I'm just back from the customer, who makes teaching equipment and sells it from a catalogue to schools and college labs. They want a four-wheel omni wheel robot car for programming lessons. It must travel forwards, sideways and slantwise, and turn on the spot. They plan on 500 a year, delivered built.

What they need:
- Carry 10 kg of the user's own equipment.
- Reach at least 0.5 m/s in any direction.
- Climb a 2 m ramp at 20 degrees with the full load, driven straight ahead.
- Stay inside 400 x 400 mm and 120 mm high, to suit storage shelves, and under 5 kg, so that one pupil can carry it.
- Run for half an hour on a charge, at 12 V. School rules bar lithium packs.
- Let the pupil's code read each wheel's travel to 1 mm.
- One switch that stops everything. The controls must take a shove of 100 N.
- Work on hard, dry indoor floors that are not always flat, in rooms up to 30 °C.
- Let a teacher change a wheel with hand tools.

What it must fit:
- Arduino add-on boards: 2.54 mm pitch, in two rows 48.26 mm apart.
- A PC/104 computer on posts up to 6.35 mm across. The hole rows are 85.7 mm apart. One row has its holes 80 mm apart; in the other they sit 3.8 mm further in on the left and 2.5 mm further in on the right.
- The chargers that schools already own, which have a three-pin GX16 plug and need an M16 panel socket.

The customer has a general workshop with machining, printing and assembly benches, and the usual outside suppliers for castings, plastics, rubber, sheet work, extrusions, circuit boards and finishing.

## Design

**What the floor and the ramp ask**

1. **Design for 14 kg, and for two wheels taking all of it.** I allow 4 kg for the car, so the full weight is 14 × 9.81 = 137 N, or 34 N a wheel. A rigid car on an uneven floor can stand on two opposite wheels, at 69 N each. I size the parts for that; there is no suspension. The ramp pulls back with 137 × sin 20° = 47 N.

**Which way the axles point**

2. **Lay the four axles along the diagonals, one wheel outside each corner.** Straight ahead, all four wheels then push at 45°. Each needs 47 / (4 × 0.707) = 16.6 N, which is 0.83 N·m at a 50 mm radius, and about 0.93 with an estimated 0.1 for drag. With the axles square to the edges only two wheels would drive, at 47 / 2 × 0.05 = 1.18 N·m before drag. That would need a larger motor.

3. **Use 100 mm wheels, their middles 260 mm apart.** A 125 mm wheel breaks the height limit. An 80 mm wheel lowers the axle by 10 mm and leaves 9 mm under the deck instead of 19. Over the rollers the car measures 350 mm square.

4. **Put the deck under the motors.** Slung below the deck, the 31 mm motors would raise it by at least 46 mm, and the payload with it. The 250 mm square plate has its corners clipped by 36 mm. The cut edge lies 151.3 mm out and the wheel starts at 164.9.

**Driving and carrying each wheel**

5. **Buy a 12 V, 17 W gearmotor with a 64:1 planetary head.** It gives 0.85 N·m continuously at 120 rpm, and 1.2 for ten seconds. The 2 m ramp needs only 0.2 m/s to be done in that time. The 12-slot encoder gives 12 × 64 = 768 counts a turn, or 314 / 768 = 0.41 mm.

6. **Hang the wheel on the gearhead's own shaft, in a long nose.** The two bearings stand 15.2 mm apart, and the outer roller row hangs 32 mm beyond the front one. On two wheels that bearing takes 69 × 47.2 / 15.2 = 214 N, of 520 N static. The 6 mm shaft bends at 69 × 32 / 21.2 = 104 MPa, reversed at each turn, of about 250 that plain C45 endures. On four wheels it is half, which leaves room for notches. With the front bearing behind the bracket, the lever would exceed 45 mm.

7. **Fold each motor bracket from 2.66 mm steel and aim it with dowels.** At 69 N the upright and foot tilt by about 69 × 44 × 28 / (210,000 × 72) = 0.0056 rad, or 0.3°. Aluminium would give nearly 1°. At its outer bolts the foot bends at 69 × 55 / 39 = 97 MPa, of at least 140. The M4 bolts alone could let an axle point 2° off. Two 3 mm dowels, 30 mm apart with 0.1 mm of play, hold it to 0.2°.

8. **Cut the deck from 2.66 mm aluminium 5052.** At the inner bolts the bending stress averages 69 × 85 / 147 = 40 MPa, of 193. Steel of that thickness would add 0.8 kg, most of the margin under 5 kg.

**A rim made of rollers**

9. **Use two rows of nine rollers, half a step apart.** Each roller is 19 mm across and long, with a crown that follows the wheel's 50 mm radius. After its edges are rounded, the crown spans 2 × asin(8.5 / 49) = 20°, half of the 40° step. One row would leave gaps; two hand over where each crown ends.

10. **Build the wheel from one carrier moulding and one cover moulding, each used twice.** They meet in the plane of the roller pins and trap them without clips. The cover has seats for both screw heads and nuts, so it serves either face. Pegs stop a wrong stacking.

11. **Join wheel and shaft with a turned hub.** It stops on the shaft's collar and is locked by two set screws. Two flats drive the wheel and one M5 screw holds it, so the wheel comes off while the hub stays.

**Energy, stop and wiring**

12. **Use ten AA NiMH cells, 12 V and 1.8 Ah.** That is 21.6 Wh, or 43 W over half an hour. Lead-acid would weigh more for the same energy. A 7.5 A fuse sits close to the pack, and the latching switch cuts boards and drives together.

13. **Clamp the pack on foam under a folded strap.** The foam is squeezed from 5 to 3.4 mm and pushes back with about 77 N. Wings on the strap stand 74 mm apart, so a pack of the largest AA cells, 73.1 mm long, still fits.

14. **Stack two boards in the middle.** The controller, 90 × 77 mm, fits between the PC/104 posts with 1.2 mm to spare and carries four motor drivers. The expansion board above it repeats the Arduino sockets. Each motor has one lead with a keyed six-pole plug at both ends, for power and encoder. The leads loop above the deck, tied clear of the posts.

15. **Put switch and charging socket on a folded front panel.** A 100 N push 34 mm up bends its foot at 3,290 / 36.1 = 91 MPa, of 193.

**Making it, at 500 cars a year**

- Plate, brackets, panel and strap: laser-cut, folded where needed and powder coated. No press dies are needed, and bolt holes are oversize to leave room for the coat. Dowel holes are drilled separately and kept free of powder.
- Carriers and covers, 4,000 of each: injection moulded in glass-filled nylon. Every hollow opens along the axle, so each mould has two plain halves.
- Rollers, 36,000: natural rubber cured directly onto brass bushes cut from tube.
- Hubs, 2,000: turned, milled and drilled from aluminium 6061, then anodised.
- Pad: cut from self-adhesive foam sheet.
- Boards: made and populated outside.
- Bought: gearmotors, pack, switch, charging socket, fuse holder, connectors, pillars, pins, dowels and screws.

**Putting it together**

1. Lay a cover face down and set in nine rollers with their pins. Add two carriers, nine more rollers and the second cover. Fit the nuts and drive six M4 screws from below before lifting the wheel.
2. Press eight dowels into the plate and bolt the brackets over them.
3. Push each gearmotor's nose through its bracket and screw it from outside.
4. Wire the panel on the bench, then bolt it on.
5. Fit pillars, controller and expansion board.
6. Lock the hubs while the set screws can be reached, then fit the wheels.
7. Lay in pad and pack; bolt down strap and fuse holder.
8. Plug in and tie the leads, joining the battery last.

For service, each motor lead unplugs at both ends, and the pack lifts out once its plug is parted, strap and fuse holder are unbolted and the motor lead above it is moved aside.

**Check against the brief**

- 10 kg payload: missed, for want of a flat load deck. The strength of shaft, bearings, brackets and plate is enough, even on two wheels, if the load is centred. A load at the plate's middle also makes it sag by some millimetres, which lowers the clearance and tilts the wheels; to be tested. As drawn, the user must provide posts or a tray. A deck with a rim and strap slots, below 120 mm, must come with the car. Its height and outline follow from the new wheels, plate and axles, and its posts have to be worked out against the plate's sag and twist.
- 0.5 m/s in any direction: met. The slowest direction, along a diagonal, gives 0.63 m/s. Driving all four wheels the same way round turns the car on the spot.
- 20° ramp, full load: torque met for ten seconds with 100 mm wheels and 14 kg. With 118 mm wheels and 15 kg each wheel needs 50.3 / (4 × 0.707) × 0.059 = 1.05 N·m before drag, of 1.2; that has to be tested. Grip is to be tested; it needs a friction coefficient of 16.6 / 32.3 = 0.51 on average and more at the uphill wheels. A sharp 20° crest is missed: it rises 130 × tan 10° = 23 mm between the wheels, against 19 mm under the plate. Larger wheels, still under 120 mm, and a plate set closer to the motors must clear it; both have to be worked out against torque, sag, the longer wheelbase that the brakes call for and the screws, which hang up to 3.3 mm below the plate. Until then the ramp's top must be eased. Slantwise, the full load will not climb 20°.
- Size: met as drawn, 350 × 350 × 100 mm; with larger wheels, and axles moved out for the brakes, it must stay inside 400 × 400 × 120 mm.
- Mass: 4.0 kg as drawn. Brakes, larger wheels, a wider plate and the load deck may use nearly all of the last 1.0 kg; their sum has to be worked out.
- 12 V, no lithium: met. Half an hour: not shown yet. The pack allows a 43 W average at most, of which the brakes will take a share, and at 3.6 A it gives less than its rated 1.8 Ah. The car's average draw in a lesson has to be measured; if it is too high, the pack must grow. All four motors at their rating empty the pack in 21.6 / 68 h, or 19 minutes.
- Travel to 1 mm: met while a wheel turns one way, 0.41 mm a count. At each reversal it is missed: as drawn, play in the last gear stage alone adds 0.12 / 6 × 50 = 1.0 mm at the tread. The gearmotor must be ordered with less than 0.6 mm there in all, or the drive program must allow for the play; to be tested.
- One stop switch: open for the car itself on the level, missed on the ramp and for servos on the user's own supply. It cuts all power to the motors, but there are no brakes, so on the ramp the car can roll back. On the level, fully loaded, it coasts about 14 × 0.89² / (2 × 5.7) = 1 m from full speed, with the estimated drag; the brakes must shorten that, and by how much has to be worked out. Each gearmotor needs a spring brake, held off by the switched supply and able to hold the full load at 20°; it costs current and length. Only 5 mm is free between the front motors and the PC/104 posts, so the axles must move outwards to make room. Servos that run from the user's own supply are not cut; a relay worked by the same switch must do that. Its place under an add-on board and the feed of its coil have to be worked out.
- 100 N shove: met at the middle of the panel. On the button itself the two bolts share less evenly; to be tested.
- Uneven floors: met up to about 4 mm out of flat, because the plate twists. A wheel loses 26,000 × 2.66³ / (3 × 260²) = 2.4 N for each millimetre, so it stays down to 9.8 / 2.4 = 4 mm empty and 34 / 2.4 = 14 mm with the full load. Beyond that it keeps standing, but a wheel may lift and the car then drifts. This stays open: the customer must say how uneven the floors are, and for more than 4 mm the car needs suspension. The load deck must leave the plate free to twist; to be tested.
- 30 °C rooms: driver heating on long climbs is to be tested.
- Wheel change: met, with one 4 mm hexagon key.
- Arduino fit: met, at 2.54 mm pitch with rows 2 × 24.13 = 48.26 mm apart, once the three RS485 jumper wires are unplugged at both ends and the encoder wires that loop over the boards are moved aside. PC/104 holes: met, at ±40 mm in one row and at -36.2 and 37.5 in the other, 85.7 away. GX16 socket: met, M16 in a 16.5 mm hole.
- 500 a year: suited to these processes; not costed.

The model that follows does not have these four changes yet (brakes, relay, load deck, and larger wheels with a higher plate), and all of them hold up its release. Without the brakes, relay and load deck someone could be hurt; without the last the car falls short on your ramps.

design.py (build123d, millimetres) builds the pieces and their assembly, and ends with product, the parts list, where each made piece names the folder of its shop programs. Its other words: bodies: what moves as one, the first standing still; joins: how the copies of a body hold; joints: a tree, each at 0 in the pose drawn; couples: gears, screws, belts and cables; rolls: how it runs on the floor; cables: drawn only; order: each copy with the way it comes from, and how far; show: about six seconds of the product at work; along: threaded on before the wire is fixed; in_place: wound, tied or threaded where it sits; carries: the load of its use; yearly: how many are made in a year; spec: the ratings, loads, sizes and flows of such a product; drives: what moves each axis; tools: tool points with their payload. Part 1 of 2:

FILE: design.py
"""Four-wheel omni-drive learning robot: 100 mm double omni wheels on four 12 V gearmotors."""
from functools import cache
from math import acos, cos, pi, radians, sin, sqrt, tan

from build123d import *


UP = (Align.CENTER, Align.CENTER, Align.MIN)
DOWN = (Align.CENTER, Align.CENTER, Align.MAX)
M3_CLEAR, M4_CLEAR = 3.4, 4.5
SHEET_M3, SHEET_M4 = 3.6, 4.8  # ISO 273 coarse, for laser-cut holes that are powder coated
THICK_SHEET, PANEL_SHEET, THIN_SHEET = 2.66, 2.28, 1.52

# ---- Layout: "out" is the distance from the middle along a diagonal
WHEELS = {"front left": 225, "front right": 315, "rear right": 45, "rear left": 135}  # bearing of each axle
WHEEL_TURNS = (15, 30, 10, 0)
WHEEL_D = 100
WHEELBASE = 260
AXLE_Z = WHEEL_D / 2
WHEEL_OUT = WHEELBASE / sqrt(2)

# ---- Base plate
PLATE_SIDE, PLATE_CLIP, PLATE_CORNER_R = 250, 36, 1.5
CLEARANCE = 19
DECK_Z = CLEARANCE + THICK_SHEET
PC104_HOLES = [(-40, -42.85), (40, -42.85), (-36.2, 42.85), (37.5, 42.85)]  # PC/104 pattern about the controller's middle, for posts to 1/4 inch

# ---- Motor bracket
BRACKET_OUT = 151  # outer face of the upright
BRACKET_W, BRACKET_FOOT, BRACKET_H = 46, 49, 50
BRACKET_BEND_R, BRACKET_CORNER_R = 2.2, 2
FOOT_PITCH, FOOT_MIDDLE = 30, 28  # square of four bolts, and its middle behind the upright's outer face
PILOT_PLAY = 0.6
DOWEL_D, DOWEL_L, DOWEL_GRIP, DOWEL_PLAY = 3, 6, 0.02, 0.1  # two under each motor aim its axle within 0.2 degrees
GEAR_OUT = BRACKET_OUT - THICK_SHEET  # the gearhead's front face

# ---- Gearmotor: z = 0 at the front face, shaft toward +z, y up
GEAR_SQUARE, GEAR_D, GEAR_LOBE_D = 28, 32, 7
GEAR_FLANGE_T, GEAR_L, GEAR_PLATE_T = 2, 21, 2
GEAR_SCREW_PITCH, GEAR_THREAD_L = 23, 7  # square of four M3
GEAR_SCREWS = [(x * GEAR_SCREW_PITCH / 2, y * GEAR_SCREW_PITCH / 2) for x in (-1, 1) for y in (-1, 1)]
PILOT_D, PILOT_H = 19, 15.5  # the nose passes through the bracket and carries the front bearing close to the wheel
SHAFT_D, SHAFT_L, SHAFT_FLAT, SHAFT_FLAT_L = 6, 35, 5.5, 18
BEARING_D, BEARING_W, BEARING_RACE, BEARING_SHOULDER = 15, 5, 8.9, 13
BEARING_Z = (PILOT_H - BEARING_W, -4.7)
SHAFT_COLLAR = (8.6, SHAFT_D, 1.5)  # it keeps the shaft in its bearings, and the hub stops on it
MODULE, SUN_TEETH, PLANET_TEETH, PLANETS, STAGES = 0.5, 12, 12, 3, 3
RING_TEETH = SUN_TEETH + 2 * PLANET_TEETH
STAGE_RATIO = 1 + RING_TEETH // SUN_TEETH
PLANET_R = MODULE * (SUN_TEETH + PLANET_TEETH) / 2
STAGE_Z, STAGE_L = -5, 5.3  # front of the output carrier, and the length of a stage
SPIDER_D, SPIDER_T, PLANET_W, PLANET_PIN_D, GEAR_GAP, BACKLASH = 16.4, 1.6, 3.4, 2, 0.1, 0.06
MOTOR_Z = -GEAR_L - GEAR_PLATE_T
MOTOR_D, MOTOR_L, MOTOR_WALL, MOTOR_END, ROTOR_D = 23, 42, 2.5, 3, 3  # the steel wall returns the magnet's flux
MAGNET_D, MAGNET_L, WINDING_D, WINDING_T, COMMUTATOR_D = 14.4, 26, 17.4, 1.2, 6  # a two-pole magnet of grade N35SH
SLEEVE_D, SLEEVE_L, SLEEVE_TOP, RIB_DEPTH, RIB_W, RIB_ANGLE = 30, 26, 13.6, 1.2, 1.4, 11
ENCODER_Z = MOTOR_Z - SLEEVE_L
ENCODER_D, ENCODER_L, ENCODER_WALL, ENCODER_NECK_D, ENCODER_NECK_L = 31, 29, 1.2, 28, 12
EAR_X, EAR_Z, EAR_D, EAR_H = 14, ENCODER_Z - 4, 7, 10  # lugs that clamp the cover on the motor
DISC_D, DISC_T, DISC_Z, DISC_SLOTS = 24, 1, -71, 12
SENSOR_BOARD, SENSOR_SEAT = (30, 20, 1.2), (14, 18)
BARRIER = (6, 7, 7)
SENSOR_Z, SENSOR_PLUG_X = -66, -14.5  # the socket lies flat, its mouth across the board

# ---- Omni wheel: two rows, each a carrier and a cover that meet in the plane of the roller pins
ROLLERS, ROLLER_D, ROLLER_L, ROLLER_EDGE_R = 9, 19, 19, 1
ROLLER_R = (WHEEL_D - ROLLER_D) / 2
ROW_Z = ROLLER_D / 2  # each row's middle from the wheel's middle
BUSH_D, BUSH_BORE, BUSH_L, BUSH_CHAMFER = 6, 3.1, 20, 0.2
PIN_D, PIN_L, PIN_PLAY = 3, 26, 0.04
HALF_T = 8
SPOKE_R, SPOKE_SLOPE_R, SPOKE_TIP_T, SPOKE_EDGE_R = 48, 40, 5.6, 1.5
POCKET_R, POCKET_W, POCKET_CORNER_R = 30.4, 20.5, 3
POCKET_BEVEL, POCKET_BEVEL_ANGLE = 2, 20
DRAFT, SEAT_DRAFT, SEAT_CHAMFER, WALL, RIB = 1, 0.6, 0.5, 2, 1.6
SPOKE_CORE_DEPTH, CORE_CORNER_R = 3.8, 0.7
BOLT_CIRCLE, BOLT_HOLES = 47.5, 12
BOLT_ANGLES = [(k - 0.5) * 360 / BOLT_HOLES for k in range(BOLT_HOLES)]
HEAD_ANGLES = [a for k, a in enumerate(BOLT_ANGLES) if k % 4 < 2]
NUT_ANGLES = [a for k, a in enumerate(BOLT_ANGLES) if k % 4 >= 2]
HEAD_BORE, NUT_POCKET = 8.3, 7.2
HEAD_SEAT, NUT_SEAT = 3.2, 2  # heights above the pins' plane; an M4 x 30 passes its locknut and ends flush
RECESS_D = 25
COVER_GROOVE = (14.8, 17.6)  # radii of the coring round the recess
ROOT_CORE_R, ROOT_CORE_D = 27.3, 3.4  # coring between the bolt seats
FLOOR_T = 2.5
ROOM_R, ROOM_CORNER_R, ROOM_FLOOR_R = 28, 1.4, 1.2  # the carrier's coring: ribs, bosses and floor meet in rounds of half the wall or more
BOLT_BOSS_D, CENTRE_BOSS_D, SPACER_D = 8.6, 20, 59.6
FACE_BEAD_R, FACE_BEAD_W, FACE_BEAD_H = 28.8, 1, 0.4  # the rim round the ring of screws
PEG_D, PEG_H, PEG_PLAY, PEG_CHAMFER, PEG_CORE_D = 4.4, 2.3, 0.1, 0.4, 2.5
CARRIER_PEG_R, COVER_PEG_R, COVER_PEGS = 17.5, 25.7, 3

# ---- Hub: z = 0 at the shoulder, spigot toward +z
COLLAR_D, COLLAR_L = 20, 9
SPIGOT_D, SPIGOT_FLATS, SPIGOT_L, SPIGOT_PLAY = 14, 12, 2 * ROW_Z - 0.5, 0.2
HUB_CHAMFER, HUB_THREAD = 0.5, 5
HUB_BORE_END = 10  # where the shaft's bore ends and the thread begins
SET_SCREW_Z, SET_SCREW_D, SET_SCREW_L = -COLLAR_L / 2, 4, 6
HUB_WASHER = (20, 5.3, 1.2)  # outside, bore, thickness
LOCK_WASHER = (9.2, 5.1, 1.2)

# ---- Switch panel: x across, face at y = 0, foot's underside at z = 0
PANEL_Y = -95
PANEL_W, PANEL_H, PANEL_SIDE, PANEL_FOOT = 60, 78, 10, 18
PANEL_NOTCH, PANEL_CORNER = 3, 2  # the side flanges end this far under the top
PANEL_BEND_R = PANEL_SHEET
PANEL_BEND = PANEL_BEND_R + PANEL_SHEET
PANEL_RELIEF = 1  # the side flanges end this far above the foot's bend, which notches the lower corners
CONTROL_X, CONTROL_Z, CONTROL_HOLE = 15, 34, 16.5  # holes for a 16 mm switch and a GX16 socket
PANEL_HOLES = [(-CONTROL_X, CONTROL_Z, CONTROL_HOLE), (CONTROL_X, CONTROL_Z, CONTROL_HOLE), (0, 54.5, 16), (0, 15, 10), (-19.5, 71, 3), (19.5, 71, 3)]
PANEL_BOLTS = [(-16, 12.5), (16, 12.5)]

# ---- Battery and strap
CELL_D, CELL_L, CELL_COLUMNS, CELL_ROWS, SLEEVE_T = 14.2, 50, 5, 2, 0.3
PACK_W, PACK_L, PACK_H = CELL_COLUMNS * CELL_D + 2 * SLEEVE_T, CELL_L + 2 * SLEEVE_T, CELL_ROWS * CELL_D + 2 * SLEEVE_T
PACK_Y = 82
PACK_LEADS = [(3, -7), (0, -7)]  # where plus and minus leave the right side
PAD_W, PAD_L, PAD_T, PAD_SQUEEZED = 56, 46, 5, 3.4
STRAP_W, STRAP_SPAN, STRAP_FOOT, STRAP_CORNER_R = 30, 52, 13, 2
STRAP_H = PAD_SQUEEZED + PACK_H
THIN_BEND_R = THIN_SHEET
THIN_BEND = THIN_BEND_R + THIN_SHEET
STRAP_BOLTS = [(x, y) for y in (-37, 37) for x in (-8, 8)]
LARGEST_CELL_D, STOP_PLAY = 14.5, 0.45  # the wings clear a pack of the largest AA cells, HR6 to IEC 61951-2
STOP_X = CELL_COLUMNS * LARGEST_CELL_D / 2 + SLEEVE_T + STOP_PLAY
STOP_L, STOP_Z, STOP_H = 16, 10, 15  # two wings of the rear leg turn round the pack's ends

# ---- Power switch and charging socket: z = 0 on the panel's face, +z toward the user
BARREL_D, BEZEL_D, PANEL_NUT_FLATS, PANEL_NUT_T = 16, 18, 18, 2.5  # both have M16 x 1 barrels
BEZEL_H, SWITCH_THREAD_L, SWITCH_BLOCK_D, SWITCH_L = 4, 10, 14, 20  # behind the panel
CAP_D, CAP_H, CAP_TRAVEL = 14.6, 7, 2.5
SWITCH_TABS, TAB = [(-4, 0), (4, 0), (0, -4)], (0.8, 2.8, 6)  # out, in and lamp return
GX_FLANGE_T, GX_FRONT, GX_BACK, GX_BORE, GX_INSERT_Z = 2, 8, 8, 13.2, 1.5  # behind the panel
GX_PIN_CIRCLE, GX_PIN_D, GX_CUP, GX_KEY_R = 7.6, 2, 4.5, 1

# ---- Boards: each has its origin in the middle of its underside
BOARD_T, BOARD_CORNER_R, BOARD_HOLE = 1.6, 2, 3.2
CONTROLLER_SIZE, CONTROLLER_Y = (90, 77), -5  # it fits between the PC/104 posts
CONTROLLER_HOLES = [(x, y) for y in (-34.5, 34.5) for x in (-41, 41)]
STANDOFF_FLATS, STANDOFF_H, STANDOFF_STUD, STANDOFF_DEPTH = 5.5, 6, 6, 4.5
EXPANSION_SIZE, EXPANSION_SHIFT = (70, 53), 6.5  # it lies this far behind the controller's middle
PITCH, STACK_ROW = 2.54, 24.13  # Arduino shield pattern
STACK = {"J11": (8, -1.52, STACK_ROW), "J12": (8, 20.32, STACK_ROW), "J13": (6, 5.08, -STACK_ROW), "J14": (6, 22.86, -STACK_ROW)}  # poles, x, y
STRIP_W, STRIP_H, STRIP_DEPTH, POST, POST_HOLE, SHORT_TAIL, LONG_TAIL = 2.5, 8.5, 6.5, 0.64, 1, 3, 10.5
CONTROLLER_Z = DECK_Z + STANDOFF_H
SPACER_H, EXPANSION_HOLES = 11, [(-31, -19.5), (-31, 21.5)]  # two spacers carry the end that overhangs the strips
SPACER_HOLES = [(x, y + EXPANSION_SHIFT) for x, y in EXPANSION_HOLES]
EXPANSION_Z = CONTROLLER_Z + BOARD_T + SPACER_H
# Connectors: x, y and turn
DRIVE_SOCKETS = {"front left": (-41, -0.5, -90), "front right": (41, -6, 90), "rear right": (-20, -35, 0), "rear left": (-41, 15.5, -90)}
HEADERS = {"J1": (2, 22, -28.5), "J2": (4, 2, -28.5)}  # poles, x, y of the battery's and the panel's
EXPANSION_TERMINALS = {"J1": (-30.5, 7, -90), "J2": (30.5, 7, 90)}  # servo supply, RS485
LINK_SOCKET = (3, 6, 7)  # poles, x, y of the RS485 link
JUMPER_BODY, JUMPER_H = 2.4, 8
TERMINAL_PITCH, TERMINAL_FRONT, TERMINAL_BACK, TERMINAL_H, TERMINAL_SHOULDER = 5.08, 4, 3.6, 10, 6.4  # KF128
TERMINAL_CAGE, TERMINAL_FLOOR, TERMINAL_PIN_D, TERMINAL_PIN_L, TERMINAL_HOLE, TERMINAL_SCREW_D = 3.8, 1.2, 1, 3.8, 1.3, 2.5
HEADER_FRONT, HEADER_BACK, HEADER_H, HEADER_WALL, HEADER_DEPTH, HEADER_KEY, HEADER_HOLE = 10, 2, 8.6, 1, 8.2, 1.8, 1.4  # MSTBA 2,5 at 5.08
BLOCK_L, BLOCK_H, BLOCK_PORT, BLOCK_PORT_Z, BLOCK_PORT_L, BLOCK_SCREW_D = 10, 15, 3, 4.5, 3, 3.8  # its plug, MSTB 2,5
PH_PITCH, PH_ENDS, PH_W, PH_H, PH_WALL, PH_FLOOR, PH_MATED, PH_POST, PH_HOLE = 2, 3.9, 4.5, 6, 0.5, 1.5, 8, 0.5, 0.75  # JST PH
PLUG_GRIP = 0.03  # a plug is this much wider than its socket
ENCODER_POLES, MOTOR_POLES = 4, 6  # one keyed plug takes a motor's pair and its encoder's ribbon

# ---- Harness
POWER_WIRE, LINK_WIRE, MOTOR_WIRE, SIGNAL_WIRE = 2.2, 1.6, 1.5, 1  # over the insulation: 1, 0.5, 0.34 (the most that a PH contact takes) and 0.14 mm2
PLUG_SIZE, PLUG_NOSE, PLUG_AT, PLUG_TURN = (13, 24, 9), 16, (111, 22), -15  # Tamiya pair
PLUG_EDGE_R = 1.5
PLUG_TIE_Y, PLUG_TIE_HOLES = -18, 15.6  # a tie through two holes in the plate holds the robot's half down
FUSE_SIZE, FUSE_CAP, FUSE_LEAD_Z = (28, 10, 13), (16, 8, 7), 10
FUSE_OUT, FUSE_ASIDE = 108, 31  # beside the rear right bracket, where the plus lead leaves the pack
FUSE_BOLT, FUSE_LUG_D, FUSE_LUG_T = 9.5, 8, 2  # its mounting lug, away from the motor
TIE_BUNDLE, TIE_W, TIE_T, TIE_HEAD = 5, 2.5, 1, (5, 4.7, 3.6)
COIL_AT, COIL_R = (16, 30, 76), 13


# ======== Sheet pieces
def turned(x, y, angle):
    return Vector(x, y).rotate(Axis.Z, angle)


def foot_bolts():
    """The sixteen bracket bolts on the plate."""
    middle, half = BRACKET_OUT - FOOT_MIDDLE, FOOT_PITCH / 2
    return [tuple(turned(middle + along, across, bearing))[:2] for bearing in WHEELS.values() for along in (-half, half) for across in (-half, half)]


def foot_dowels():
    """The eight bracket dowels on the plate."""
    return [tuple(turned(BRACKET_OUT - FOOT_MIDDLE + side * FOOT_PITCH / 2, 0, bearing))[:2] for bearing in WHEELS.values() for side in (-1, 1)]


def tie_holes():
    return [tuple(Vector(PLUG_AT) + turned(side * PLUG_TIE_HOLES / 2, PLUG_TIE_Y, PLUG_TURN))[:2] for side in (-1, 1)]


def small_bolts():
    """The M3 bolts of panel, strap and fuse holder on the plate, each with the thickness that it clamps there."""
    bolts = {(x, PANEL_Y + y): PANEL_SHEET for x, y in PANEL_BOLTS} | {(x, PACK_Y + y): THIN_SHEET for x, y in STRAP_BOLTS}
    return bolts | {tuple(turned(FUSE_OUT, FUSE_ASIDE + FUSE_BOLT, WHEELS["rear right"]))[:2]: FUSE_LUG_T}


def round_controller(holes):
    return [(x, CONTROLLER_Y + y) for x, y in holes]


def make_base_plate():
    with BuildPart() as plate:
        with BuildSketch() as outline:
            Rectangle(PLATE_SIDE, PLATE_SIDE)
            chamfer(outline.vertices(), PLATE_CLIP)
            fillet(outline.vertices(), PLATE_CORNER_R)
        extrude(amount=THICK_SHEET)
        with Locations(*foot_bolts()):
            Hole(SHEET_M4 / 2)
        with Locations(*small_bolts(), *tie_holes(), *round_controller(CONTROLLER_HOLES + PC104_HOLES)):
            Hole(SHEET_M3 / 2)
        with Locations(*foot_dowels()):
            Hole((DOWEL_D - DOWEL_GRIP) / 2)
    return plate.part


def make_motor_bracket():
    """The upright's outer face at x = 0, the foot toward -x."""
    t = THICK_SHEET
    with BuildPart() as bracket:
        with BuildSketch(Plane.XZ) as section:
            Polygon((0, 0), (0, BRACKET_H), (-t, BRACKET_H), (-t, t), (-BRACKET_FOOT, t), (-BRACKET_FOOT, 0), align=None)
            fillet(section.vertices().sort_by_distance((0, 0))[0], BRACKET_BEND_R + t)
            fillet(section.vertices().sort_by_distance((-t, t))[0], BRACKET_BEND_R)
        extrude(amount=BRACKET_W / 2, both=True)
        fillet(bracket.edges().filter_by(Axis.Z).group_by(Axis.X)[0] + bracket.edges().filter_by(Axis.X).group_by(Axis.Z)[-1], BRACKET_CORNER_R)
        with Locations((-FOOT_MIDDLE, 0)):
            with GridLocations(FOOT_PITCH, FOOT_PITCH, 2, 2):
                Hole(SHEET_M4 / 2)
            with GridLocations(FOOT_PITCH, 0, 2, 1):
                Hole((DOWEL_D + DOWEL_PLAY) / 2)
        with BuildSketch(Plane.YZ), Locations((0, AXLE_Z - DECK_Z)):
            Circle((PILOT_D + PILOT_PLAY) / 2)
            with GridLocations(GEAR_SCREW_PITCH, GEAR_SCREW_PITCH, 2, 2):
                Circle(SHEET_M3 / 2)
        extrude(amount=-t, mode=Mode.SUBTRACT)
    return bracket.part


def panel_flange(length):
    """Section of a bend of the panel and its flange: it leaves the origin along +x and turns up to +y."""
    with BuildSketch() as flange:
        with Locations((0, PANEL_BEND)):
            Circle(PANEL_BEND)
            Circle(PANEL_BEND_R, mode=Mode.SUBTRACT)
        Rectangle(PANEL_BEND, PANEL_BEND, align=Align.MIN, mode=Mode.INTERSECT)
        with Locations((PANEL_BEND_R, PANEL_BEND)):
            Rectangle(PANEL_SHEET, length - PANEL_BEND, align=Align.MIN)
    return flange.sketch


def make_switch_panel():
    half = PANEL_W / 2 - PANEL_BEND
    with BuildPart() as panel:
        with BuildSketch(Plane.XZ) as face:
            with Locations((0, PANEL_BEND)):
                Rectangle(2 * half, PANEL_H - PANEL_BEND, align=(Align.CENTER, Align.MIN))
            chamfer(face.vertices().group_by(Axis.Y)[-1], PANEL_CORNER)
            for x, z, d in PANEL_HOLES:
                with Locations((x, z)):
                    Circle(d / 2, mode=Mode.SUBTRACT)
        extrude(amount=-PANEL_SHEET)
        with BuildSketch(Plane.XY.offset(PANEL_BEND + PANEL_RELIEF)):
            with Locations((half, 0)):
                add(panel_flange(PANEL_SIDE))
            mirror(about=Plane.YZ)
        extrude(amount=PANEL_H - PANEL_NOTCH - PANEL_BEND - PANEL_RELIEF)
        with BuildSketch(Plane((0, 0, PANEL_BEND), x_dir=(0, 0, -1), z_dir=(1, 0, 0))):
            add(panel_flange(PANEL_FOOT))
        extrude(amount=half - PANEL_RELIEF, both=True)
        tips = panel.edges().filter_by(Axis.X).filter_by_position(Axis.Y, PANEL_SIDE - 0.1, PANEL_SIDE + 0.1)
        fillet(tips + panel.edges().filter_by(Axis.Z).group_by(Axis.Y)[-1], PANEL_CORNER)
        with Locations(*PANEL_BOLTS):
            Cylinder(SHEET_M3 / 2, PANEL_SHEET, align=UP, mode=Mode.SUBTRACT)
    return panel.part


def make_battery_strap():
    t, inner = THIN_SHEET, STRAP_SPAN / 2
    tip = inner + t + STRAP_FOOT
    with BuildPart() as strap:
        with BuildSketch(Plane.YZ) as section:
            Polygon((0, STRAP_H), (inner, STRAP_H), (inner, 0), (tip, 0), (tip, t), (inner + t, t), (inner + t, STRAP_H + t), (0, STRAP_H + t), align=None)
            for corner, radius in (((inner, STRAP_H), THIN_BEND_R), ((inner + t, t), THIN_BEND_R), ((inner, 0), THIN_BEND), ((inner + t, STRAP_H + t), THIN_BEND)):
                fillet(section.vertices().sort_by_distance(corner)[0], radius)
            mirror(about=Plane.YZ)
        extrude(amount=STRAP_W / 2, both=True)
        ends = strap.edges().filter_by(Axis.Z).group_by(Axis.Y)
        fillet(ends[0] + ends[-1], STRAP_CORNER_R)
        with BuildSketch(Plane.XY.offset(STOP_Z)) as wings:
            Polygon((0, inner), (STOP_X, inner), (STOP_X, inner - STOP_L), (STOP_X + t, inner - STOP_L), (STOP_X + t, inner + t), (0, inner + t), align=None)
            for corner, radius in (((STOP_X, inner), THIN_BEND_R), ((STOP_X + t, inner + t), THIN_BEND)):
                fillet(wings.vertices().sort_by_distance(corner)[0], radius)
            mirror(about=Plane.YZ)
        extrude(amount=STOP_H)
        tips = strap.edges().filter_by(Axis.X).filter_by_position(Axis.Y, inner - STOP_L - 0.1, inner - STOP_L + 0.1)
        roots = strap.edges().filter_by(Axis.Y).filter_by_position(Axis.Z, STOP_Z - 0.1, STOP_Z + STOP_H + 0.1).filter_by_position(Axis.X, -STRAP_W, STRAP_W)
        fillet(tips + roots, STRAP_CORNER_R)
        with Locations(*STRAP_BOLTS):
            Hole(SHEET_M3 / 2)
    return strap.part


def make_battery_pad():
    """Closed-cell EPDM, drawn free: the strap presses the pack a third into it, at about 30 kPa."""
    with BuildPart() as pad:
        with BuildSketch():
            RectangleRounded(PAD_W, PAD_L, STRAP_CORNER_R)
        extrude(amount=PAD_T)
    return pad.part


# ======== Omni wheel
@cache
def spoked_disc():
    """The outer form that carrier and cover share: the pins' plane at z = 0, the face above it."""
    lean = tan(radians(DRAFT))
    with BuildPart() as disc:
        with BuildSketch(Plane.XZ) as section:
            tip = (SPOKE_R - 2 * lean * SPOKE_TIP_T, SPOKE_TIP_T)
            Polygon((0, 0), (SPOKE_R, 0), tip, (SPOKE_SLOPE_R, HALF_T), (0, HALF_T), align=None)
            fillet(section.vertices().sort_by_distance(tip)[0], SPOKE_EDGE_R)
        revolve(axis=Axis.Z)
        with BuildSketch():
            with Locations((POCKET_R, 0)):
                RectangleRounded(WHEEL_D / 4, POCKET_W, POCKET_CORNER_R, align=(Align.MIN, Align.CENTER))
        lower = extrude(amount=HALF_T - POCKET_BEVEL, taper=-DRAFT, mode=Mode.PRIVATE)
        bevel = extrude(lower.faces().sort_by(Axis.Z)[-1], amount=POCKET_BEVEL, taper=-POCKET_BEVEL_ANGLE, mode=Mode.PRIVATE)
        with PolarLocations(0, ROLLERS):
            add(lower + bevel, mode=Mode.SUBTRACT)
    return disc.part


@cache
def row_half():
    """The spoked disc with its pin seats, and each spoke cored out either side of a rib that stops the pins."""
    half_pitch = 180 / ROLLERS
    with BuildPart() as half:
        add(spoked_disc())
        with BuildSketch() as core:
            Circle(SPOKE_R - WALL)
            with Locations((0, POCKET_W / 2 + WALL)):
                Rectangle(SPOKE_R, SPOKE_R, align=Align.MIN, mode=Mode.INTERSECT)
            with Locations(Rot(0, 0, half_pitch) * Pos(0, -RIB / 2)):
                Rectangle(SPOKE_R, SPOKE_R, align=(Align.MIN, Align.MAX), mode=Mode.INTERSECT)
            fillet(core.vertices(), CORE_CORNER_R)
        hollow = extrude(amount=SPOKE_CORE_DEPTH, taper=DRAFT, mode=Mode.PRIVATE)
        with PolarLocations(0, ROLLERS):
            add([hollow, mirror(hollow, Plane.XZ, mode=Mode.PRIVATE)], mode=Mode.SUBTRACT)
        with PolarLocations(ROLLER_R, ROLLERS):
            Cylinder((PIN_D + PIN_PLAY) / 2, PIN_L + 0.2, rotation=(90, 0, 0), mode=Mode.SUBTRACT)
    return half.part


def on_bolt_circle(angles, z=0.0):
    return [Rot(0, 0, a) * Pos(BOLT_CIRCLE / 2, 0, z) for a in angles]


@cache
def peg():
    with BuildPart() as stud:
        Cone(PEG_D / 2, PEG_D / 2 - PEG_H * tan(radians(DRAFT)), PEG_H, align=UP)
        chamfer(stud.edges().sort_by(Axis.Z)[-1], PEG_CHAMFER)
    return stud.part


def make_carrier_cover():
    """Six round seats take screw heads and six hexagons take nuts, so that one moulding serves both faces.
    Three pegs enter the carrier's rooms only where the screw holes are in line."""
    with BuildPart() as cover:
        add(row_half())
        with BuildSketch():
            Circle(RECESS_D / 2)
            with Locations(*on_bolt_circle(BOLT_ANGLES)):
                Circle(M4_CLEAR / 2)
        extrude(amount=HALF_T, taper=-DRAFT, mode=Mode.SUBTRACT)
        with BuildSketch(Plane.XY.offset(HEAD_SEAT)), Locations(*on_bolt_circle(HEAD_ANGLES)):
            Circle(HEAD_BORE / 2)
        extrude(amount=HALF_T - HEAD_SEAT, taper=-DRAFT, mode=Mode.SUBTRACT)
        with BuildSketch(Plane.XY.offset(NUT_SEAT)), Locations(*on_bolt_circle(NUT_ANGLES)):
            RegularPolygon(NUT_POCKET / 2, 6, major_radius=False, rotation=30)
        extrude(amount=HALF_T - NUT_SEAT, taper=-DRAFT, mode=Mode.SUBTRACT)
        inner, outer = COVER_GROOVE
        depth = HALF_T - FLOOR_T
        lean = depth * tan(radians(DRAFT))
        with BuildSketch(Plane.XZ) as groove:
            Polygon((inner, 0), (outer, 0), (outer - lean, depth), (inner + lean, depth), align=None)
            fillet(groove.vertices().group_by(Axis.Y)[-1], CORE_CORNER_R)
        revolve(axis=Axis.Z, mode=Mode.SUBTRACT)
        with BuildSketch():
            with PolarLocations(ROOT_CORE_R, BOLT_HOLES):
                Circle(ROOT_CORE_D / 2)
            with PolarLocations(ROOT_CORE_R, COVER_PEGS):
                Circle(ROOT_CORE_D, mode=Mode.SUBTRACT)
        extrude(amount=depth, taper=DRAFT, mode=Mode.SUBTRACT)
        with PolarLocations(COVER_PEG_R, COVER_PEGS):
            add(peg(), rotation=(180, 0, 0))
        with BuildSketch(Plane.XY.offset(-PEG_H)), PolarLocations(COVER_PEG_R, COVER_PEGS):
            Circle(PEG_CORE_D / 2)
        extrude(amount=PEG_H + depth, taper=DRAFT, mode=Mode.SUBTRACT)
        with BuildSketch(Plane.XZ), Locations((FACE_BEAD_R, HALF_T)):
            Trapezoid(FACE_BEAD_W, FACE_BEAD_H, 60, align=(Align.CENTER, Align.MIN))
        revolve(axis=Axis.Z)
    return cover.part


def carrier_room():
    """One of the twelve rooms between the ribs that run from the middle to the bolt bosses, rounded at its corners and its floor."""
    with BuildPart() as room:
        with BuildSketch() as rooms:
            Circle(ROOM_R)
            Circle(CENTRE_BOSS_D / 2, mode=Mode.SUBTRACT)
            with Locations(*on_bolt_circle(BOLT_ANGLES)):
                Circle(BOLT_BOSS_D / 2, mode=Mode.SUBTRACT)
                Rectangle(BOLT_CIRCLE / 2, RIB, align=(Align.MAX, Align.CENTER), mode=Mode.SUBTRACT)
            fillet(rooms.vertices(), ROOM_CORNER_R)
        extrude(rooms.faces().sort_by(Axis.Y)[-1], amount=ROW_Z - FLOOR_T)
        draft(room.faces().filter_by(Plane.XY, reverse=True), Plane.XY, DRAFT)
        fillet(room.edges().group_by(Axis.Z)[-1], ROOM_FLOOR_R)
    return room.part


def make_roller_carrier():
    """The peg on its back enters the other carrier's hole: the two fit one way only, with their hub seats in line."""
    with BuildPart() as carrier:
        add(row_half())
        with BuildSketch(Plane.XY.offset(HALF_T)):
            Circle(SPACER_D / 2)
        extrude(amount=ROW_Z - HALF_T, taper=3 * DRAFT)
        with PolarLocations(0, BOLT_HOLES):
            add(carrier_room(), mode=Mode.SUBTRACT)
        with BuildSketch():
            with Locations(*on_bolt_circle(BOLT_ANGLES)):
                Circle(M4_CLEAR / 2)
        extrude(amount=ROW_Z, taper=-DRAFT, mode=Mode.SUBTRACT)
        with BuildSketch():  # the hub's seat is tightest at the outer end
            Circle((SPIGOT_D + SPIGOT_PLAY) / 2)
            Rectangle(2 * SPIGOT_D, SPIGOT_FLATS + SPIGOT_PLAY, mode=Mode.INTERSECT)
        extrude(amount=ROW_Z, taper=-SEAT_DRAFT, mode=Mode.SUBTRACT)
        chamfer(carrier.edges(Select.LAST).group_by(Axis.Z)[0], SEAT_CHAMFER)
        with BuildSketch(Plane.XY.offset(ROW_Z - FLOOR_T)), Locations((-CARRIER_PEG_R, 0)):
            Circle((PEG_D + PEG_PLAY) / 2)
        extrude(amount=FLOOR_T, taper=-SEAT_DRAFT, mode=Mode.SUBTRACT)
        with Locations((CARRIER_PEG_R, 0, ROW_Z)):
            add(peg())
    return carrier.part


def make_roller():
    """The crown follows the wheel's circle."""
    end = sqrt((WHEEL_D / 2) ** 2 - (ROLLER_L / 2) ** 2) - ROLLER_R
    with BuildPart() as roller:
        with BuildSketch(Plane.XZ) as section:
            with BuildLine():
                ThreePointArc((end, -ROLLER_L / 2), (ROLLER_D / 2, 0), (end, ROLLER_L / 2))
                Polyline((end, ROLLER_L / 2), (BUSH_D / 2, ROLLER_L / 2), (BUSH_D / 2, -ROLLER_L / 2), (end, -ROLLER_L / 2))
            make_face()
            fillet(section.vertices().group_by(Axis.X)[-1], ROLLER_EDGE_R)
        revolve(axis=Axis.Z)
    return roller.part


def make_roller_bush():
    with BuildPart() as bush:
        Cylinder(BUSH_D / 2, BUSH_L)
        chamfer(bush.edges().filter_by(GeomType.CIRCLE), BUSH_CHAMFER)
        Hole(BUSH_BORE / 2)
    return bush.part


def make_hub():
    with BuildPart() as hub:
        Cylinder(COLLAR_D / 2, COLLAR_L, align=DOWN)
        Cylinder(SPIGOT_D / 2, SPIGOT_L, align=UP)
        ends = hub.edges().filter_by(GeomType.CIRCLE).group_by(Axis.Z)
        chamfer(ends[0] + ends[-1], HUB_CHAMFER)
        with Locations((0, 0, HUB_BORE_END)):
            Cylinder(SHAFT_D / 2, COLLAR_L + HUB_BORE_END, align=DOWN, mode=Mode.SUBTRACT)  # 6 H7 for the motor shaft
            Cylinder(HUB_THREAD / 2, SPIGOT_L, align=UP, mode=Mode.SUBTRACT)
        chamfer(hub.faces().sort_by(Axis.Z)[0].edges().sort_by(SortBy.RADIUS)[0], HUB_CHAMFER)
        with GridLocations(0, SPIGOT_FLATS + SPIGOT_D, 1, 2):
            Box(SPIGOT_D, SPIGOT_D, SPIGOT_L, align=UP, mode=Mode.SUBTRACT)
        with Locations(*set_screw_ways()):
            Cylinder(SET_SCREW_D / 2, COLLAR_D, align=UP, mode=Mode.SUBTRACT)
    return hub.part


def set_screw_ways():
    """Outward along +y, on the shaft's flat, and along +x."""
    return [Pos(0, 0, SET_SCREW_Z) * Rot(-90, 0, 0), Pos(0, 0, SET_SCREW_Z) * Rot(0, 90, 0)]


# ======== Gearmotor, bought as one unit
def gear_outline(teeth, tip, root, thin):
    """Involute teeth of 20 degrees, one on +x; tip and root in modules from the pitch circle."""
    pitch, pressure = MODULE * teeth / 2, radians(20)
    base, outer, inner = pitch * cos(pressure), pitch + tip * MODULE, pitch - root * MODULE

    def flank(r, side, at=None):
        roll = acos(base / r)
        angle = (pi * MODULE / 2 - thin) / (2 * pitch) + tan(pressure) - pressure - tan(roll) + roll
        return (at or r) * cos(angle), side * (at or r) * sin(angle)

    start = max(base, inner)
    with BuildSketch() as tooth:
        with BuildLine():
            for side in (1, -1):
                ThreePointArc(flank(start, side), flank(pitch, side), flank(outer, side))
            Line(flank(outer, 1), flank(outer, -1))
            Polyline(flank(start, 1), flank(start, 1, inner - MODULE), flank(start, -1, inner - MODULE), flank(start, -1))
        make_face()
    with BuildSketch() as gear:
        Circle(inner)
        with PolarLocations(0, teeth):
            add(tooth.sketch)
    return gear.sketch


def pinion_outline(teeth):
    return gear_outline(teeth, 0.8, 1.25, BACKLASH)


def gearhead_outline(grow=0.0):
    """A barrel with four flats and a lobe round each corner screw."""
    with BuildSketch() as outline:
        Circle(GEAR_D / 2 + grow)
        Rectangle(GEAR_SQUARE + 2 * grow, GEAR_SQUARE + 2 * grow, mode=Mode.INTERSECT)
        with Locations(*GEAR_SCREWS):
            Circle(GEAR_LOBE_D / 2 + grow)
    return outline.sketch


def make_gearhead_flange():
    with BuildPart() as flange:
        extrude(gearhead_outline(0.3), amount=-GEAR_FLANGE_T)
        with Locations((0, 0, BEARING_Z[1])):
            Cylinder(PILOT_D / 2, PILOT_H - BEARING_Z[1], align=UP)
        chamfer(flange.edges().sort_by(Axis.Z)[-1], 0.4)
        Hole(BEARING_SHOULDER / 2)
        with Locations(*[(0, 0, z) for z in BEARING_Z]):
            Cylinder(BEARING_D / 2, BEARING_W, align=UP, mode=Mode.SUBTRACT)
        with Locations(*GEAR_SCREWS):
            Hole(M3_CLEAR / 2)
    return flange.part


def make_gearhead_housing():
    """The ring gear of all three stages."""
    with BuildPart() as housing:
        with BuildSketch(Plane.XY.offset(-GEAR_FLANGE_T)):
            add(gearhead_outline())
        extrude(amount=GEAR_FLANGE_T - GEAR_L)
        Hole(PILOT_D / 2, -BEARING_Z[1])
        with BuildSketch(Plane.XY.offset(BEARING_Z[1])):
            add(gear_outline(RING_TEETH, 1.1, 0.6, -BACKLASH), rotation=180 / RING_TEETH)
        extrude(amount=-GEAR_L, mode=Mode.SUBTRACT)
        with Locations((0, 0, -GEAR_FLANGE_T)), Locations(*GEAR_SCREWS):
            Cylinder(1.5, GEAR_THREAD_L, align=DOWN, mode=Mode.SUBTRACT)
    return housing.part


def make_gearhead_plate():
    with BuildPart() as plate:
        with BuildSketch(Plane.XY.offset(-GEAR_L)):
            add(gearhead_outline(0.6))
            Circle(PLANET_R - 2, mode=Mode.SUBTRACT)
        extrude(amount=-GEAR_PLATE_T)
    return plate.part


def spider():
    """A planet carrier's disc under z = 0, with its three pins."""
    with BuildPart() as disc:
        Cylinder(SPIDER_D / 2, SPIDER_T, align=DOWN)
        with PolarLocations(PLANET_R, PLANETS):
            Cylinder(PLANET_PIN_D / 2, SPIDER_T + GEAR_GAP + PLANET_W, align=DOWN)
    return disc.part


def make_output_shaft():
    with BuildPart() as shaft:
        with Locations((0, 0, STAGE_Z)):
            add(spider())
            Cylinder(SHAFT_D / 2, SHAFT_L - STAGE_Z, align=UP)
        chamfer(shaft.edges().sort_by(Axis.Z)[-1], 0.4)
        with Locations((0, SHAFT_FLAT - SHAFT_D / 2, SHAFT_L)):
            Box(SHAFT_D, SHAFT_D, SHAFT_FLAT_L, align=(Align.CENTER, Align.MIN, Align.MAX), mode=Mode.SUBTRACT)
    return shaft.part


def make_planet_carrier():
    """It carries the sun of the next stage."""
    with BuildPart() as carrier:
        add(spider())
        extrude(pinion_outline(SUN_TEETH), amount=STAGE_L - SPIDER_T - 2 * GEAR_GAP)
    return carrier.part


def make_planet():
    with BuildPart() as planet:
        with BuildSketch():
            add(pinion_outline(PLANET_TEETH), rotation=180 / PLANET_TEETH)
            Circle(PLANET_PIN_D / 2 + 0.02, mode=Mode.SUBTRACT)
        extrude(amount=-PLANET_W)
    return planet.part


def ring(outside, bore, width):
    """A washer, or one ring of a bearing."""
    with BuildPart() as part:
        Cylinder(outside / 2, width, align=UP)
        Hole(bore / 2)
    return part.part


def make_motor_can():
    with BuildPart() as can:
        Cylinder(MOTOR_D / 2, MOTOR_L, align=DOWN)
        with Locations((0, 0, -MOTOR_END)):
            Cylinder(MOTOR_D / 2 - MOTOR_WALL, MOTOR_L, align=DOWN, mode=Mode.SUBTRACT)
            Cylinder(MAGNET_D / 2, MAGNET_L, align=DOWN)  # the magnet stands inside the winding
            Cylinder(ROTOR_D / 2 + 0.5, MAGNET_L, align=DOWN, mode=Mode.SUBTRACT)
        Hole(ROTOR_D / 2 + 0.02)
    return can.part


def make_brush_cap():
    with BuildPart() as cap:
        with Locations((0, 0, -MOTOR_L)):
            Cylinder(MOTOR_D / 2 - MOTOR_WALL, MOTOR_END, align=UP)
            with PolarLocations(COMMUTATOR_D / 2 + 0.02, 2):
                Box(5, 2, 2 * MOTOR_END, align=(Align.MIN, Align.CENTER, Align.MIN))
        Hole(ROTOR_D / 2 + 0.02)
    return cap.part


def make_motor_winding():
    """The ironless bell with its commutator."""
    with BuildPart() as winding:
        with Locations((0, 0, -MOTOR_END - 1)):
            Cylinder(WINDING_D / 2, MAGNET_L + 2, align=DOWN)
            Cylinder(WINDING_D / 2 - WINDING_T, MAGNET_L, align=DOWN, mode=Mode.SUBTRACT)
        with Locations((0, 0, MOTOR_END - MOTOR_L + GEAR_GAP)):
            Cylinder(COMMUTATOR_D / 2, MOTOR_L - MAGNET_L - 2 * MOTOR_END - 2, align=UP)
        Hole(ROTOR_D / 2)
    return winding.part


def make_rotor_shaft():
    """It carries the first sun."""
    front = STAGE_Z - (STAGES - 1) * STAGE_L - SPIDER_T - 2 * GEAR_GAP
    with BuildPart() as shaft:
        with BuildSketch(Plane.XY.offset(front)):
            add(pinion_outline(SUN_TEETH))
        extrude(amount=MOTOR_Z + GEAR_GAP - front)
        with Locations((0, 0, front)):
            Cylinder(ROTOR_D / 2, front - ENCODER_Z + ENCODER_L, align=DOWN)
    return shaft.part


def make_motor_sleeve():
    with BuildPart() as sleeve:
        with BuildSketch():
            Circle(SLEEVE_D / 2)
            Rectangle(SLEEVE_D + 1, 2 * SLEEVE_TOP, mode=Mode.INTERSECT)
            for side in (0, 180):
                with PolarLocations(SLEEVE_D / 2, 9, side - 4 * RIB_ANGLE, 9 * RIB_ANGLE):
                    Rectangle(2 * RIB_DEPTH, RIB_W, mode=Mode.SUBTRACT)
            Circle(MOTOR_D / 2, mode=Mode.SUBTRACT)
        extrude(amount=-SLEEVE_L)
    return sleeve.part


def make_encoder_cover():
    neck, end = ENCODER_Z - ENCODER_NECK_L, ENCODER_Z - ENCODER_L
    with BuildPart() as cover:
        with Locations((0, 0, ENCODER_Z)):
            Cylinder(ENCODER_NECK_D / 2, ENCODER_NECK_L, align=DOWN)
        with Locations((0, 0, neck)):
            Cylinder(ENCODER_D / 2, neck - end, align=DOWN)
        fillet(cover.edges().sort_by(Axis.Z)[0], 1)
        with BuildSketch(Plane.XZ), Locations((0, EAR_Z)):
            SlotCenterToCenter(2 * EAR_X, EAR_D)
        extrude(amount=EAR_H / 2, both=True)
        with Locations((0, ENCODER_D / 2, SENSOR_Z)):
            Box(SENSOR_SEAT[0], ENCODER_D / 4, SENSOR_SEAT[1], align=(Align.CENTER, Align.MAX, Align.CENTER))
        with Locations((0, 0, ENCODER_Z)):
            Cylinder(MOTOR_D / 2, ENCODER_L - ENCODER_WALL, align=DOWN, mode=Mode.SUBTRACT)
        with Locations((0, 0, MOTOR_Z - MOTOR_L)):
            Cylinder(ENCODER_D / 2 - ENCODER_WALL, MOTOR_Z - MOTOR_L - end - ENCODER_WALL, align=DOWN, mode=Mode.SUBTRACT)
        Hole(ROTOR_D / 2 + 0.5)
        with Locations((0, ENCODER_D / 2, DISC_Z)):
            Box(*BARRIER, align=(Align.CENTER, Align.MAX, Align.CENTER), mode=Mode.SUBTRACT)
    return cover.part


def make_cover_screws():
    """The heads of the two screws that clamp the encoder cover."""
    with BuildPart() as heads:
        with BuildSketch(Plane.XZ.offset(-EAR_H / 2)), Locations((-EAR_X - 1, EAR_Z), (EAR_X + 1, EAR_Z)):
            Circle(2.2)
        extrude(amount=-1.8)
        fillet(heads.edges().filter_by(GeomType.CIRCLE).group_by(Axis.Y)[-1], 1)
        with Locations((0, EAR_H / 2 + 1.8, EAR_Z)):
            Box(3 * EAR_X, 1.6, 0.7, mode=Mode.SUBTRACT)
    return heads.part


def make_encoder_disc():
    with BuildPart() as disc:
        with BuildSketch():
            Circle(DISC_D / 2)
            with PolarLocations(DISC_D / 2, DISC_SLOTS):
                Rectangle(7, 2.6, mode=Mode.SUBTRACT)
        extrude(amount=DISC_T / 2, both=True)
        Cylinder(ROTOR_D, 4 * DISC_T)
        Hole(ROTOR_D / 2)
    return disc.part


def make_encoder_board():
    """Lying flat, underside at z = 0, y along the motor."""
    with BuildPart() as board:
        with BuildSketch():
            RectangleRounded(*SENSOR_BOARD[:2], BOARD_CORNER_R)
        extrude(amount=SENSOR_BOARD[2])
    return board.part


def make_light_barrier():
    """The two-channel fork under the encoder board, and its comparator and resistors on top."""
    with BuildPart() as barrier:
        with Locations((0, SENSOR_Z - DISC_Z)):
            Box(BARRIER[0], BARRIER[2], BARRIER[1], align=DOWN)
            with Locations((0, 0, -2.5)):
                Box(BARRIER[0], 3 * DISC_T, BARRIER[1], align=DOWN, mode=Mode.SUBTRACT)
        with Locations((1, -3, SENSOR_BOARD[2])):
            Box(4, 5, 1.5, align=UP)
        with Locations((8, 0, SENSOR_BOARD[2])), GridLocations(0, 4, 1, 4):
            Box(3.2, 1.6, 0.6, align=UP)
    return barrier.part


# ======== Boards and what plugs into them
def in_a_row(pitch, poles):
    return [Pos((k - (poles - 1) / 2) * pitch, 0) for k in range(poles)]


def on_board(x, y, turn=0, z=BOARD_T):
    return Pos(x, y, z) * Rot(0, 0, turn)


def bare_board(size, rows, holes):
    """rows: place, pitch, poles and hole of each connector that is a piece of its own."""
    with BuildPart() as board:
        with BuildSketch():
            RectangleRounded(*size, BOARD_CORNER_R)
            for place, pitch, poles, hole in rows:
                with Locations(place), GridLocations(pitch, 0, poles, 1):
                    Circle(hole / 2, mode=Mode.SUBTRACT)
            with Locations(*holes):
                Circle(BOARD_HOLE / 2, mode=Mode.SUBTRACT)
        extrude(amount=BOARD_T)
    return board.part


def make_controller_board():
    rows = [(Pos(x, y + EXPANSION_SHIFT), PITCH, poles, POST_HOLE) for poles, x, y in STACK.values()]
    rows += [(Pos(x, y), TERMINAL_PITCH, poles, HEADER_HOLE) for poles, x, y in HEADERS.values()]
    rows += [(on_board(*at, z=0), PH_PITCH, MOTOR_POLES, PH_HOLE) for at in DRIVE_SOCKETS.values()]
    return bare_board(CONTROLLER_SIZE, rows, CONTROLLER_HOLES + SPACER_HOLES)


def make_expansion_board():
    rows = [(Pos(x, y), PITCH, poles, POST_HOLE) for poles, x, y in (*STACK.values(), LINK_SOCKET)]
    rows += [(on_board(*at, z=0), TERMINAL_PITCH, 2, TERMINAL_HOLE) for at in EXPANSION_TERMINALS.values()]
    return bare_board(EXPANSION_SIZE, rows, EXPANSION_HOLES)


def socket_strip(poles, tail):
    """A female header of 2.54 mm pitch; its contacts grip a square post."""
    with BuildPart() as strip:
        Box(poles * PITCH, STRIP_W, STRIP_H, align=UP)
        with GridLocations(PITCH, 0, poles, 1):
            Box(POST, POST, tail, align=DOWN)
            with Locations((0, 0, STRIP_H)):
                Box(POST - PLUG_GRIP, POST - PLUG_GRIP, STRIP_DEPTH, align=DOWN, mode=Mode.SUBTRACT)
        with BuildSketch(Plane.XY.offset(STRIP_H)), GridLocations(PITCH, 0, poles, 1):
            Rectangle(2.5 * POST, 2.5 * POST)
        extrude(amount=-POST, taper=45, mode=Mode.SUBTRACT)
    return strip.part


def make_jumper_plug():
    with BuildPart() as plug:
        Box(JUMPER_BODY, JUMPER_BODY, JUMPER_H, align=UP)
        Box(POST, POST, STRIP_DEPTH - 0.5, align=DOWN)
    return plug.part


def ph_socket(poles, tails=True):
    """JST PH: upright on tails, or lying on solder pads; the slot in one wall keys the plug."""
    length = (poles - 1) * PH_PITCH + PH_ENDS
    with BuildPart() as socket:
        Box(length, PH_W, PH_H, align=UP)
        with Locations((0, 0, PH_FLOOR)):
            Box(length - 2 * PH_WALL, PH_W - 2 * PH_WALL, PH_H, align=UP, mode=Mode.SUBTRACT)
            with Locations((0, PH_W / 2)):
                Box(length / 2, PH_W, PH_H, align=UP, mode=Mode.SUBTRACT)
        if tails:
            with GridLocations(PH_PITCH, 0, poles, 1):
                Box(PH_POST, PH_POST, SHORT_TAIL, align=DOWN)
    return socket.part


def ph_plug(poles):
    length = (poles - 1) * PH_PITCH + PH_ENDS
    with BuildPart() as plug:
        with Locations((0, 0, PH_FLOOR)):
            Box(length - 2 * PH_WALL + PLUG_GRIP, PH_W - 2 * PH_WALL + PLUG_GRIP, PH_H - PH_FLOOR, align=UP)
            with Locations((0, PH_W / 4)):
                Box(length / 2 - 0.2, PH_W / 2, PH_H - PH_FLOOR, align=UP)
        with Locations((0, 0, PH_H)):
            Box(length, PH_W, PH_MATED - PH_H, align=UP)
    return plug.part


def make_terminal_housing():
    with BuildPart() as housing:
        with BuildSketch(Plane.YZ):
            front, back = -TERMINAL_FRONT, TERMINAL_BACK
            Polygon((front, 0), (front, TERMINAL_SHOULDER), (front + 1.4, TERMINAL_H), (back - 0.4, TERMINAL_H), (back, TERMINAL_SHOULDER), (back, 0), align=None)
        extrude(amount=TERMINAL_PITCH, both=True)
        with GridLocations(TERMINAL_PITCH, 0, 2, 1):
            with Locations((0, -TERMINAL_FRONT, TERMINAL_FLOOR)):
                Box(TERMINAL_CAGE, TERMINAL_FRONT + 2.4, TERMINAL_SHOULDER - TERMINAL_FLOOR, align=(Align.CENTER, Align.MIN, Align.MIN), mode=Mode.SUBTRACT)
            with Locations((0, 0, TERMINAL_SHOULDER)):
                Cylinder(TERMINAL_CAGE / 2 - 0.05, TERMINAL_H, align=UP, mode=Mode.SUBTRACT)
            Cylinder(TERMINAL_PIN_D / 2, TERMINAL_FLOOR, align=UP, mode=Mode.SUBTRACT)
    return housing.part


def make_terminal_clamps():
    """Both cages, each with its solder pin and slotted screw."""
    with BuildPart() as clamps:
        with GridLocations(TERMINAL_PITCH, 0, 2, 1):
            with Locations((0, 0, TERMINAL_FLOOR)):
                Box(TERMINAL_CAGE, 4.8, TERMINAL_SHOULDER - TERMINAL_FLOOR, align=UP)
                Cylinder(TERMINAL_PIN_D / 2, TERMINAL_FLOOR + TERMINAL_PIN_L, align=DOWN)
            with Locations((0, 0, 2)):
                Box(TERMINAL_CAGE - 1.2, 6, 3.2, align=UP, mode=Mode.SUBTRACT)
            with Locations((0, 0, TERMINAL_SHOULDER)):
                Cylinder(TERMINAL_SCREW_D / 2, 1.8, align=DOWN)
                Cylinder(TERMINAL_CAGE / 2 - 0.1, 2.6, align=UP)
            with Locations((0, 0, TERMINAL_SHOULDER + 2.6)):
                Box(4, 0.6, 1.6, mode=Mode.SUBTRACT)
    return clamps.part


def keyed_nose(poles, grow=0.0):
    """The section that a pluggable terminal and its header share; its bevelled lower corners let it in one way up."""
    with BuildSketch() as nose:
        with Locations((0, HEADER_H / 2)):
            Rectangle(poles * TERMINAL_PITCH + grow, HEADER_H - 2 * HEADER_WALL + grow)
        chamfer(nose.vertices().group_by(Axis.Y)[0], HEADER_KEY)
    return nose.sketch

def terminal_header(poles):
    """The origin lies in the middle of its solder pins, and the mouth faces -y."""
    with BuildPart() as header:
        with Locations((0, HEADER_BACK)):
            Box(poles * TERMINAL_PITCH + 2 * HEADER_WALL, HEADER_FRONT + HEADER_BACK, HEADER_H, align=(Align.CENTER, Align.MAX, Align.MIN))
        with BuildSketch(Plane.XZ.offset(HEADER_FRONT)):
            add(keyed_nose(poles))
        extrude(amount=-HEADER_DEPTH, mode=Mode.SUBTRACT)
        chamfer(header.faces().sort_by(Axis.Y)[0].inner_wires().edges(), HEADER_WALL / 2)
        with GridLocations(TERMINAL_PITCH, 0, poles, 1):
            Cylinder(TERMINAL_PIN_D / 2, TERMINAL_PIN_L, align=DOWN)
    return header.part


def terminal_plug(poles):
    """As it sits in its header; the wires enter from -y, under the screws."""
    back = -HEADER_FRONT - BLOCK_L
    with BuildPart() as plug:
        with Locations((0, -HEADER_FRONT)):
            Box(poles * TERMINAL_PITCH, BLOCK_L, BLOCK_H, align=(Align.CENTER, Align.MAX, Align.MIN))
        chamfer(plug.edges().filter_by(Axis.X).group_by(Axis.Z)[-1], HEADER_KEY)
        with BuildSketch(Plane.XZ.offset(HEADER_FRONT)):
            add(keyed_nose(poles, PLUG_GRIP))
        extrude(amount=PLUG_GRIP - HEADER_DEPTH)
        with GridLocations(TERMINAL_PITCH, 0, poles, 1):
            with Locations((0, back, BLOCK_PORT_Z)):
                Box(BLOCK_PORT, 2 * BLOCK_PORT_L, BLOCK_PORT, mode=Mode.SUBTRACT)
            with Locations((0, back + BLOCK_L / 2, BLOCK_H)):
                Cylinder(BLOCK_SCREW_D / 2, 2, align=DOWN, mode=Mode.SUBTRACT)
                Box(BLOCK_SCREW_D - 0.4, 0.6, 3, align=DOWN, mode=Mode.SUBTRACT)
    return plug.part


def make_standoff():
    with BuildPart() as standoff:
        with BuildSketch():
            RegularPolygon(STANDOFF_FLATS / 2, 6, major_radius=False)
        extrude(amount=STANDOFF_H)
        Cylinder(1.5, STANDOFF_STUD, align=DOWN)
        with Locations((0, 0, STANDOFF_H)):
            Hole(1.5, STANDOFF_DEPTH)
    return standoff.part


def make_board_spacer():
    with BuildPart() as spacer:
        with BuildSketch():
            RegularPolygon(STANDOFF_FLATS / 2, 6, major_radius=False)
        extrude(amount=SPACER_H)
        Hole(1.5)
    return spacer.part


# ======== Supply
def make_battery_sleeve():
    """Centred on the origin, the cells along y."""
    with BuildPart() as sleeve:
        with BuildSketch(Plane.XZ):
            RectangleRounded(PACK_W, PACK_H, CELL_D / 2 + SLEEVE_T)
        extrude(amount=PACK_L / 2, both=True)
        fillet(sleeve.faces().filter_by(Axis.Y).edges(), 1)
        with BuildSketch(Plane.XZ):
            RectangleRounded(PACK_W - 2 * SLEEVE_T, PACK_H - 2 * SLEEVE_T, CELL_D / 2)
        room = extrude(amount=CELL_L / 2, both=True, mode=Mode.PRIVATE)
        add(room.fillet(1 - SLEEVE_T, room.faces().filter_by(Axis.Y).edges()), mode=Mode.SUBTRACT)
        with BuildSketch(Plane.YZ), Locations(*PACK_LEADS):
            Circle(POWER_WIRE / 2 + 0.2)
        extrude(amount=PACK_W, mode=Mode.SUBTRACT)
    return sleeve.part


def make_battery_cells():
    with BuildPart() as cells:
        with BuildSketch(Plane.XZ), GridLocations(CELL_D, CELL_D, CELL_COLUMNS, CELL_ROWS):
            Circle(CELL_D / 2 - 0.02)
        extrude(amount=CELL_L / 2, both=True)
        chamfer(cells.edges().filter_by(GeomType.CIRCLE), 0.8)
    return cells.part


def make_battery_plug():
    """The pack's half, toward +y; its nose enters the other half."""
    width, length, height = PLUG_SIZE
    with BuildPart() as plug:
        Box(width, length - 4, height, align=(Align.CENTER, Align.MIN, Align.MIN))
        fillet(plug.edges().filter_by(Axis.Y), PLUG_EDGE_R)
        with Locations((0, 0, height / 2)):
            Box(width - 2, PLUG_NOSE, height - 2, align=(Align.CENTER, Align.MAX, Align.CENTER))
        with Locations((0, 0, height)):  # the latch that hooks over the other half
            Box(4, length - 4, 1.5, align=UP)
    return plug.part


def make_battery_socket():
    width, length, height = PLUG_SIZE
    with BuildPart() as socket:
        Box(width, length, height, align=(Align.CENTER, Align.MAX, Align.MIN))
        fillet(socket.edges().filter_by(Axis.Y), PLUG_EDGE_R)
        with Locations((0, 0, height / 2)):
            Box(width - 2, PLUG_NOSE, height - 2, align=(Align.CENTER, Align.MAX, Align.CENTER), mode=Mode.SUBTRACT)
    return socket.part


def make_fuse_holder():
    with BuildPart() as holder:
        Box(*FUSE_SIZE, align=UP)
        with Locations((0, 0, FUSE_SIZE[2])):
            Box(*FUSE_CAP, align=UP)
        fillet(holder.edges().filter_by(Axis.Z), 2)
        with BuildSketch(), Locations((0, -FUSE_BOLT)):
            Circle(FUSE_LUG_D / 2)
            Rectangle(FUSE_LUG_D, FUSE_BOLT, align=(Align.CENTER, Align.MIN))
            Circle(M3_CLEAR / 2, mode=Mode.SUBTRACT)
        extrude(amount=FUSE_LUG_T)
    return holder.part


def make_switch_body():
    with BuildPart() as body:
        Cylinder(BEZEL_D / 2, BEZEL_H, align=UP)
        chamfer(body.edges().sort_by(Axis.Z)[-1], 0.6)
        Cylinder(BARREL_D / 2, SWITCH_THREAD_L, align=DOWN)
        Cylinder(SWITCH_BLOCK_D / 2, SWITCH_L, align=DOWN)
        with Locations((0, 0, -SWITCH_L)), Locations(*SWITCH_TABS):
            Box(*TAB, align=DOWN)
        with Locations((0, 0, -CAP_TRAVEL)):
            Cylinder(CAP_D / 2 + 0.1, CAP_H + CAP_TRAVEL, align=UP, mode=Mode.SUBTRACT)
    return body.part


def make_switch_cap():
    with BuildPart() as cap:
        Cylinder(CAP_D / 2, CAP_H, align=UP)
        fillet(cap.edges().sort_by(Axis.Z)[-1], 1.2)
    return cap.part


def make_panel_nut():
    with BuildPart() as nut:
        with BuildSketch():
            RegularPolygon(PANEL_NUT_FLATS / 2, 6, major_radius=False, rotation=30)
            Circle(BARREL_D / 2, mode=Mode.SUBTRACT)
        extrude(amount=-PANEL_NUT_T)
    return nut.part


def gx_pins():
    return [Pos(turned(0, GX_PIN_CIRCLE / 2, 120 * k)) for k in range(3)]


def make_socket_shell():
    with BuildPart() as shell:
        with Locations((0, 0, -GX_BACK)):
            Cylinder(BARREL_D / 2, GX_BACK + GX_FRONT, align=UP)
        chamfer(shell.edges().sort_by(Axis.Z)[-1], 0.4)
        Cylinder(BEZEL_D / 2 + 0.5, GX_FLANGE_T, align=UP)
        Hole(GX_BORE / 2)
        with Locations((0, -GX_BORE / 2, -GX_BACK)):  # the key for insert and plug
            Cylinder(GX_KEY_R, GX_BACK + GX_FRONT - 1, align=UP)
    return shell.part


def make_socket_insert():
    with BuildPart() as insert:
        with BuildSketch(Plane.XY.offset(-GX_BACK)):
            Circle(GX_BORE / 2)
            with Locations(*gx_pins()):
                Circle(GX_PIN_D / 2, mode=Mode.SUBTRACT)
            with Locations((0, -GX_BORE / 2)):
                Circle(GX_KEY_R, mode=Mode.SUBTRACT)
        extrude(amount=GX_BACK + GX_INSERT_Z)
    return insert.part


def make_socket_pins():
    with BuildPart() as pins:
        with BuildSketch(Plane.XY.offset(-GX_BACK - GX_CUP)), Locations(*gx_pins()):
            Circle(GX_PIN_D / 2)
        extrude(amount=GX_CUP + GX_BACK + GX_FRONT - 1)
        chamfer(pins.faces().group_by(Axis.Z)[-1].edges(), 0.4)
    return pins.part
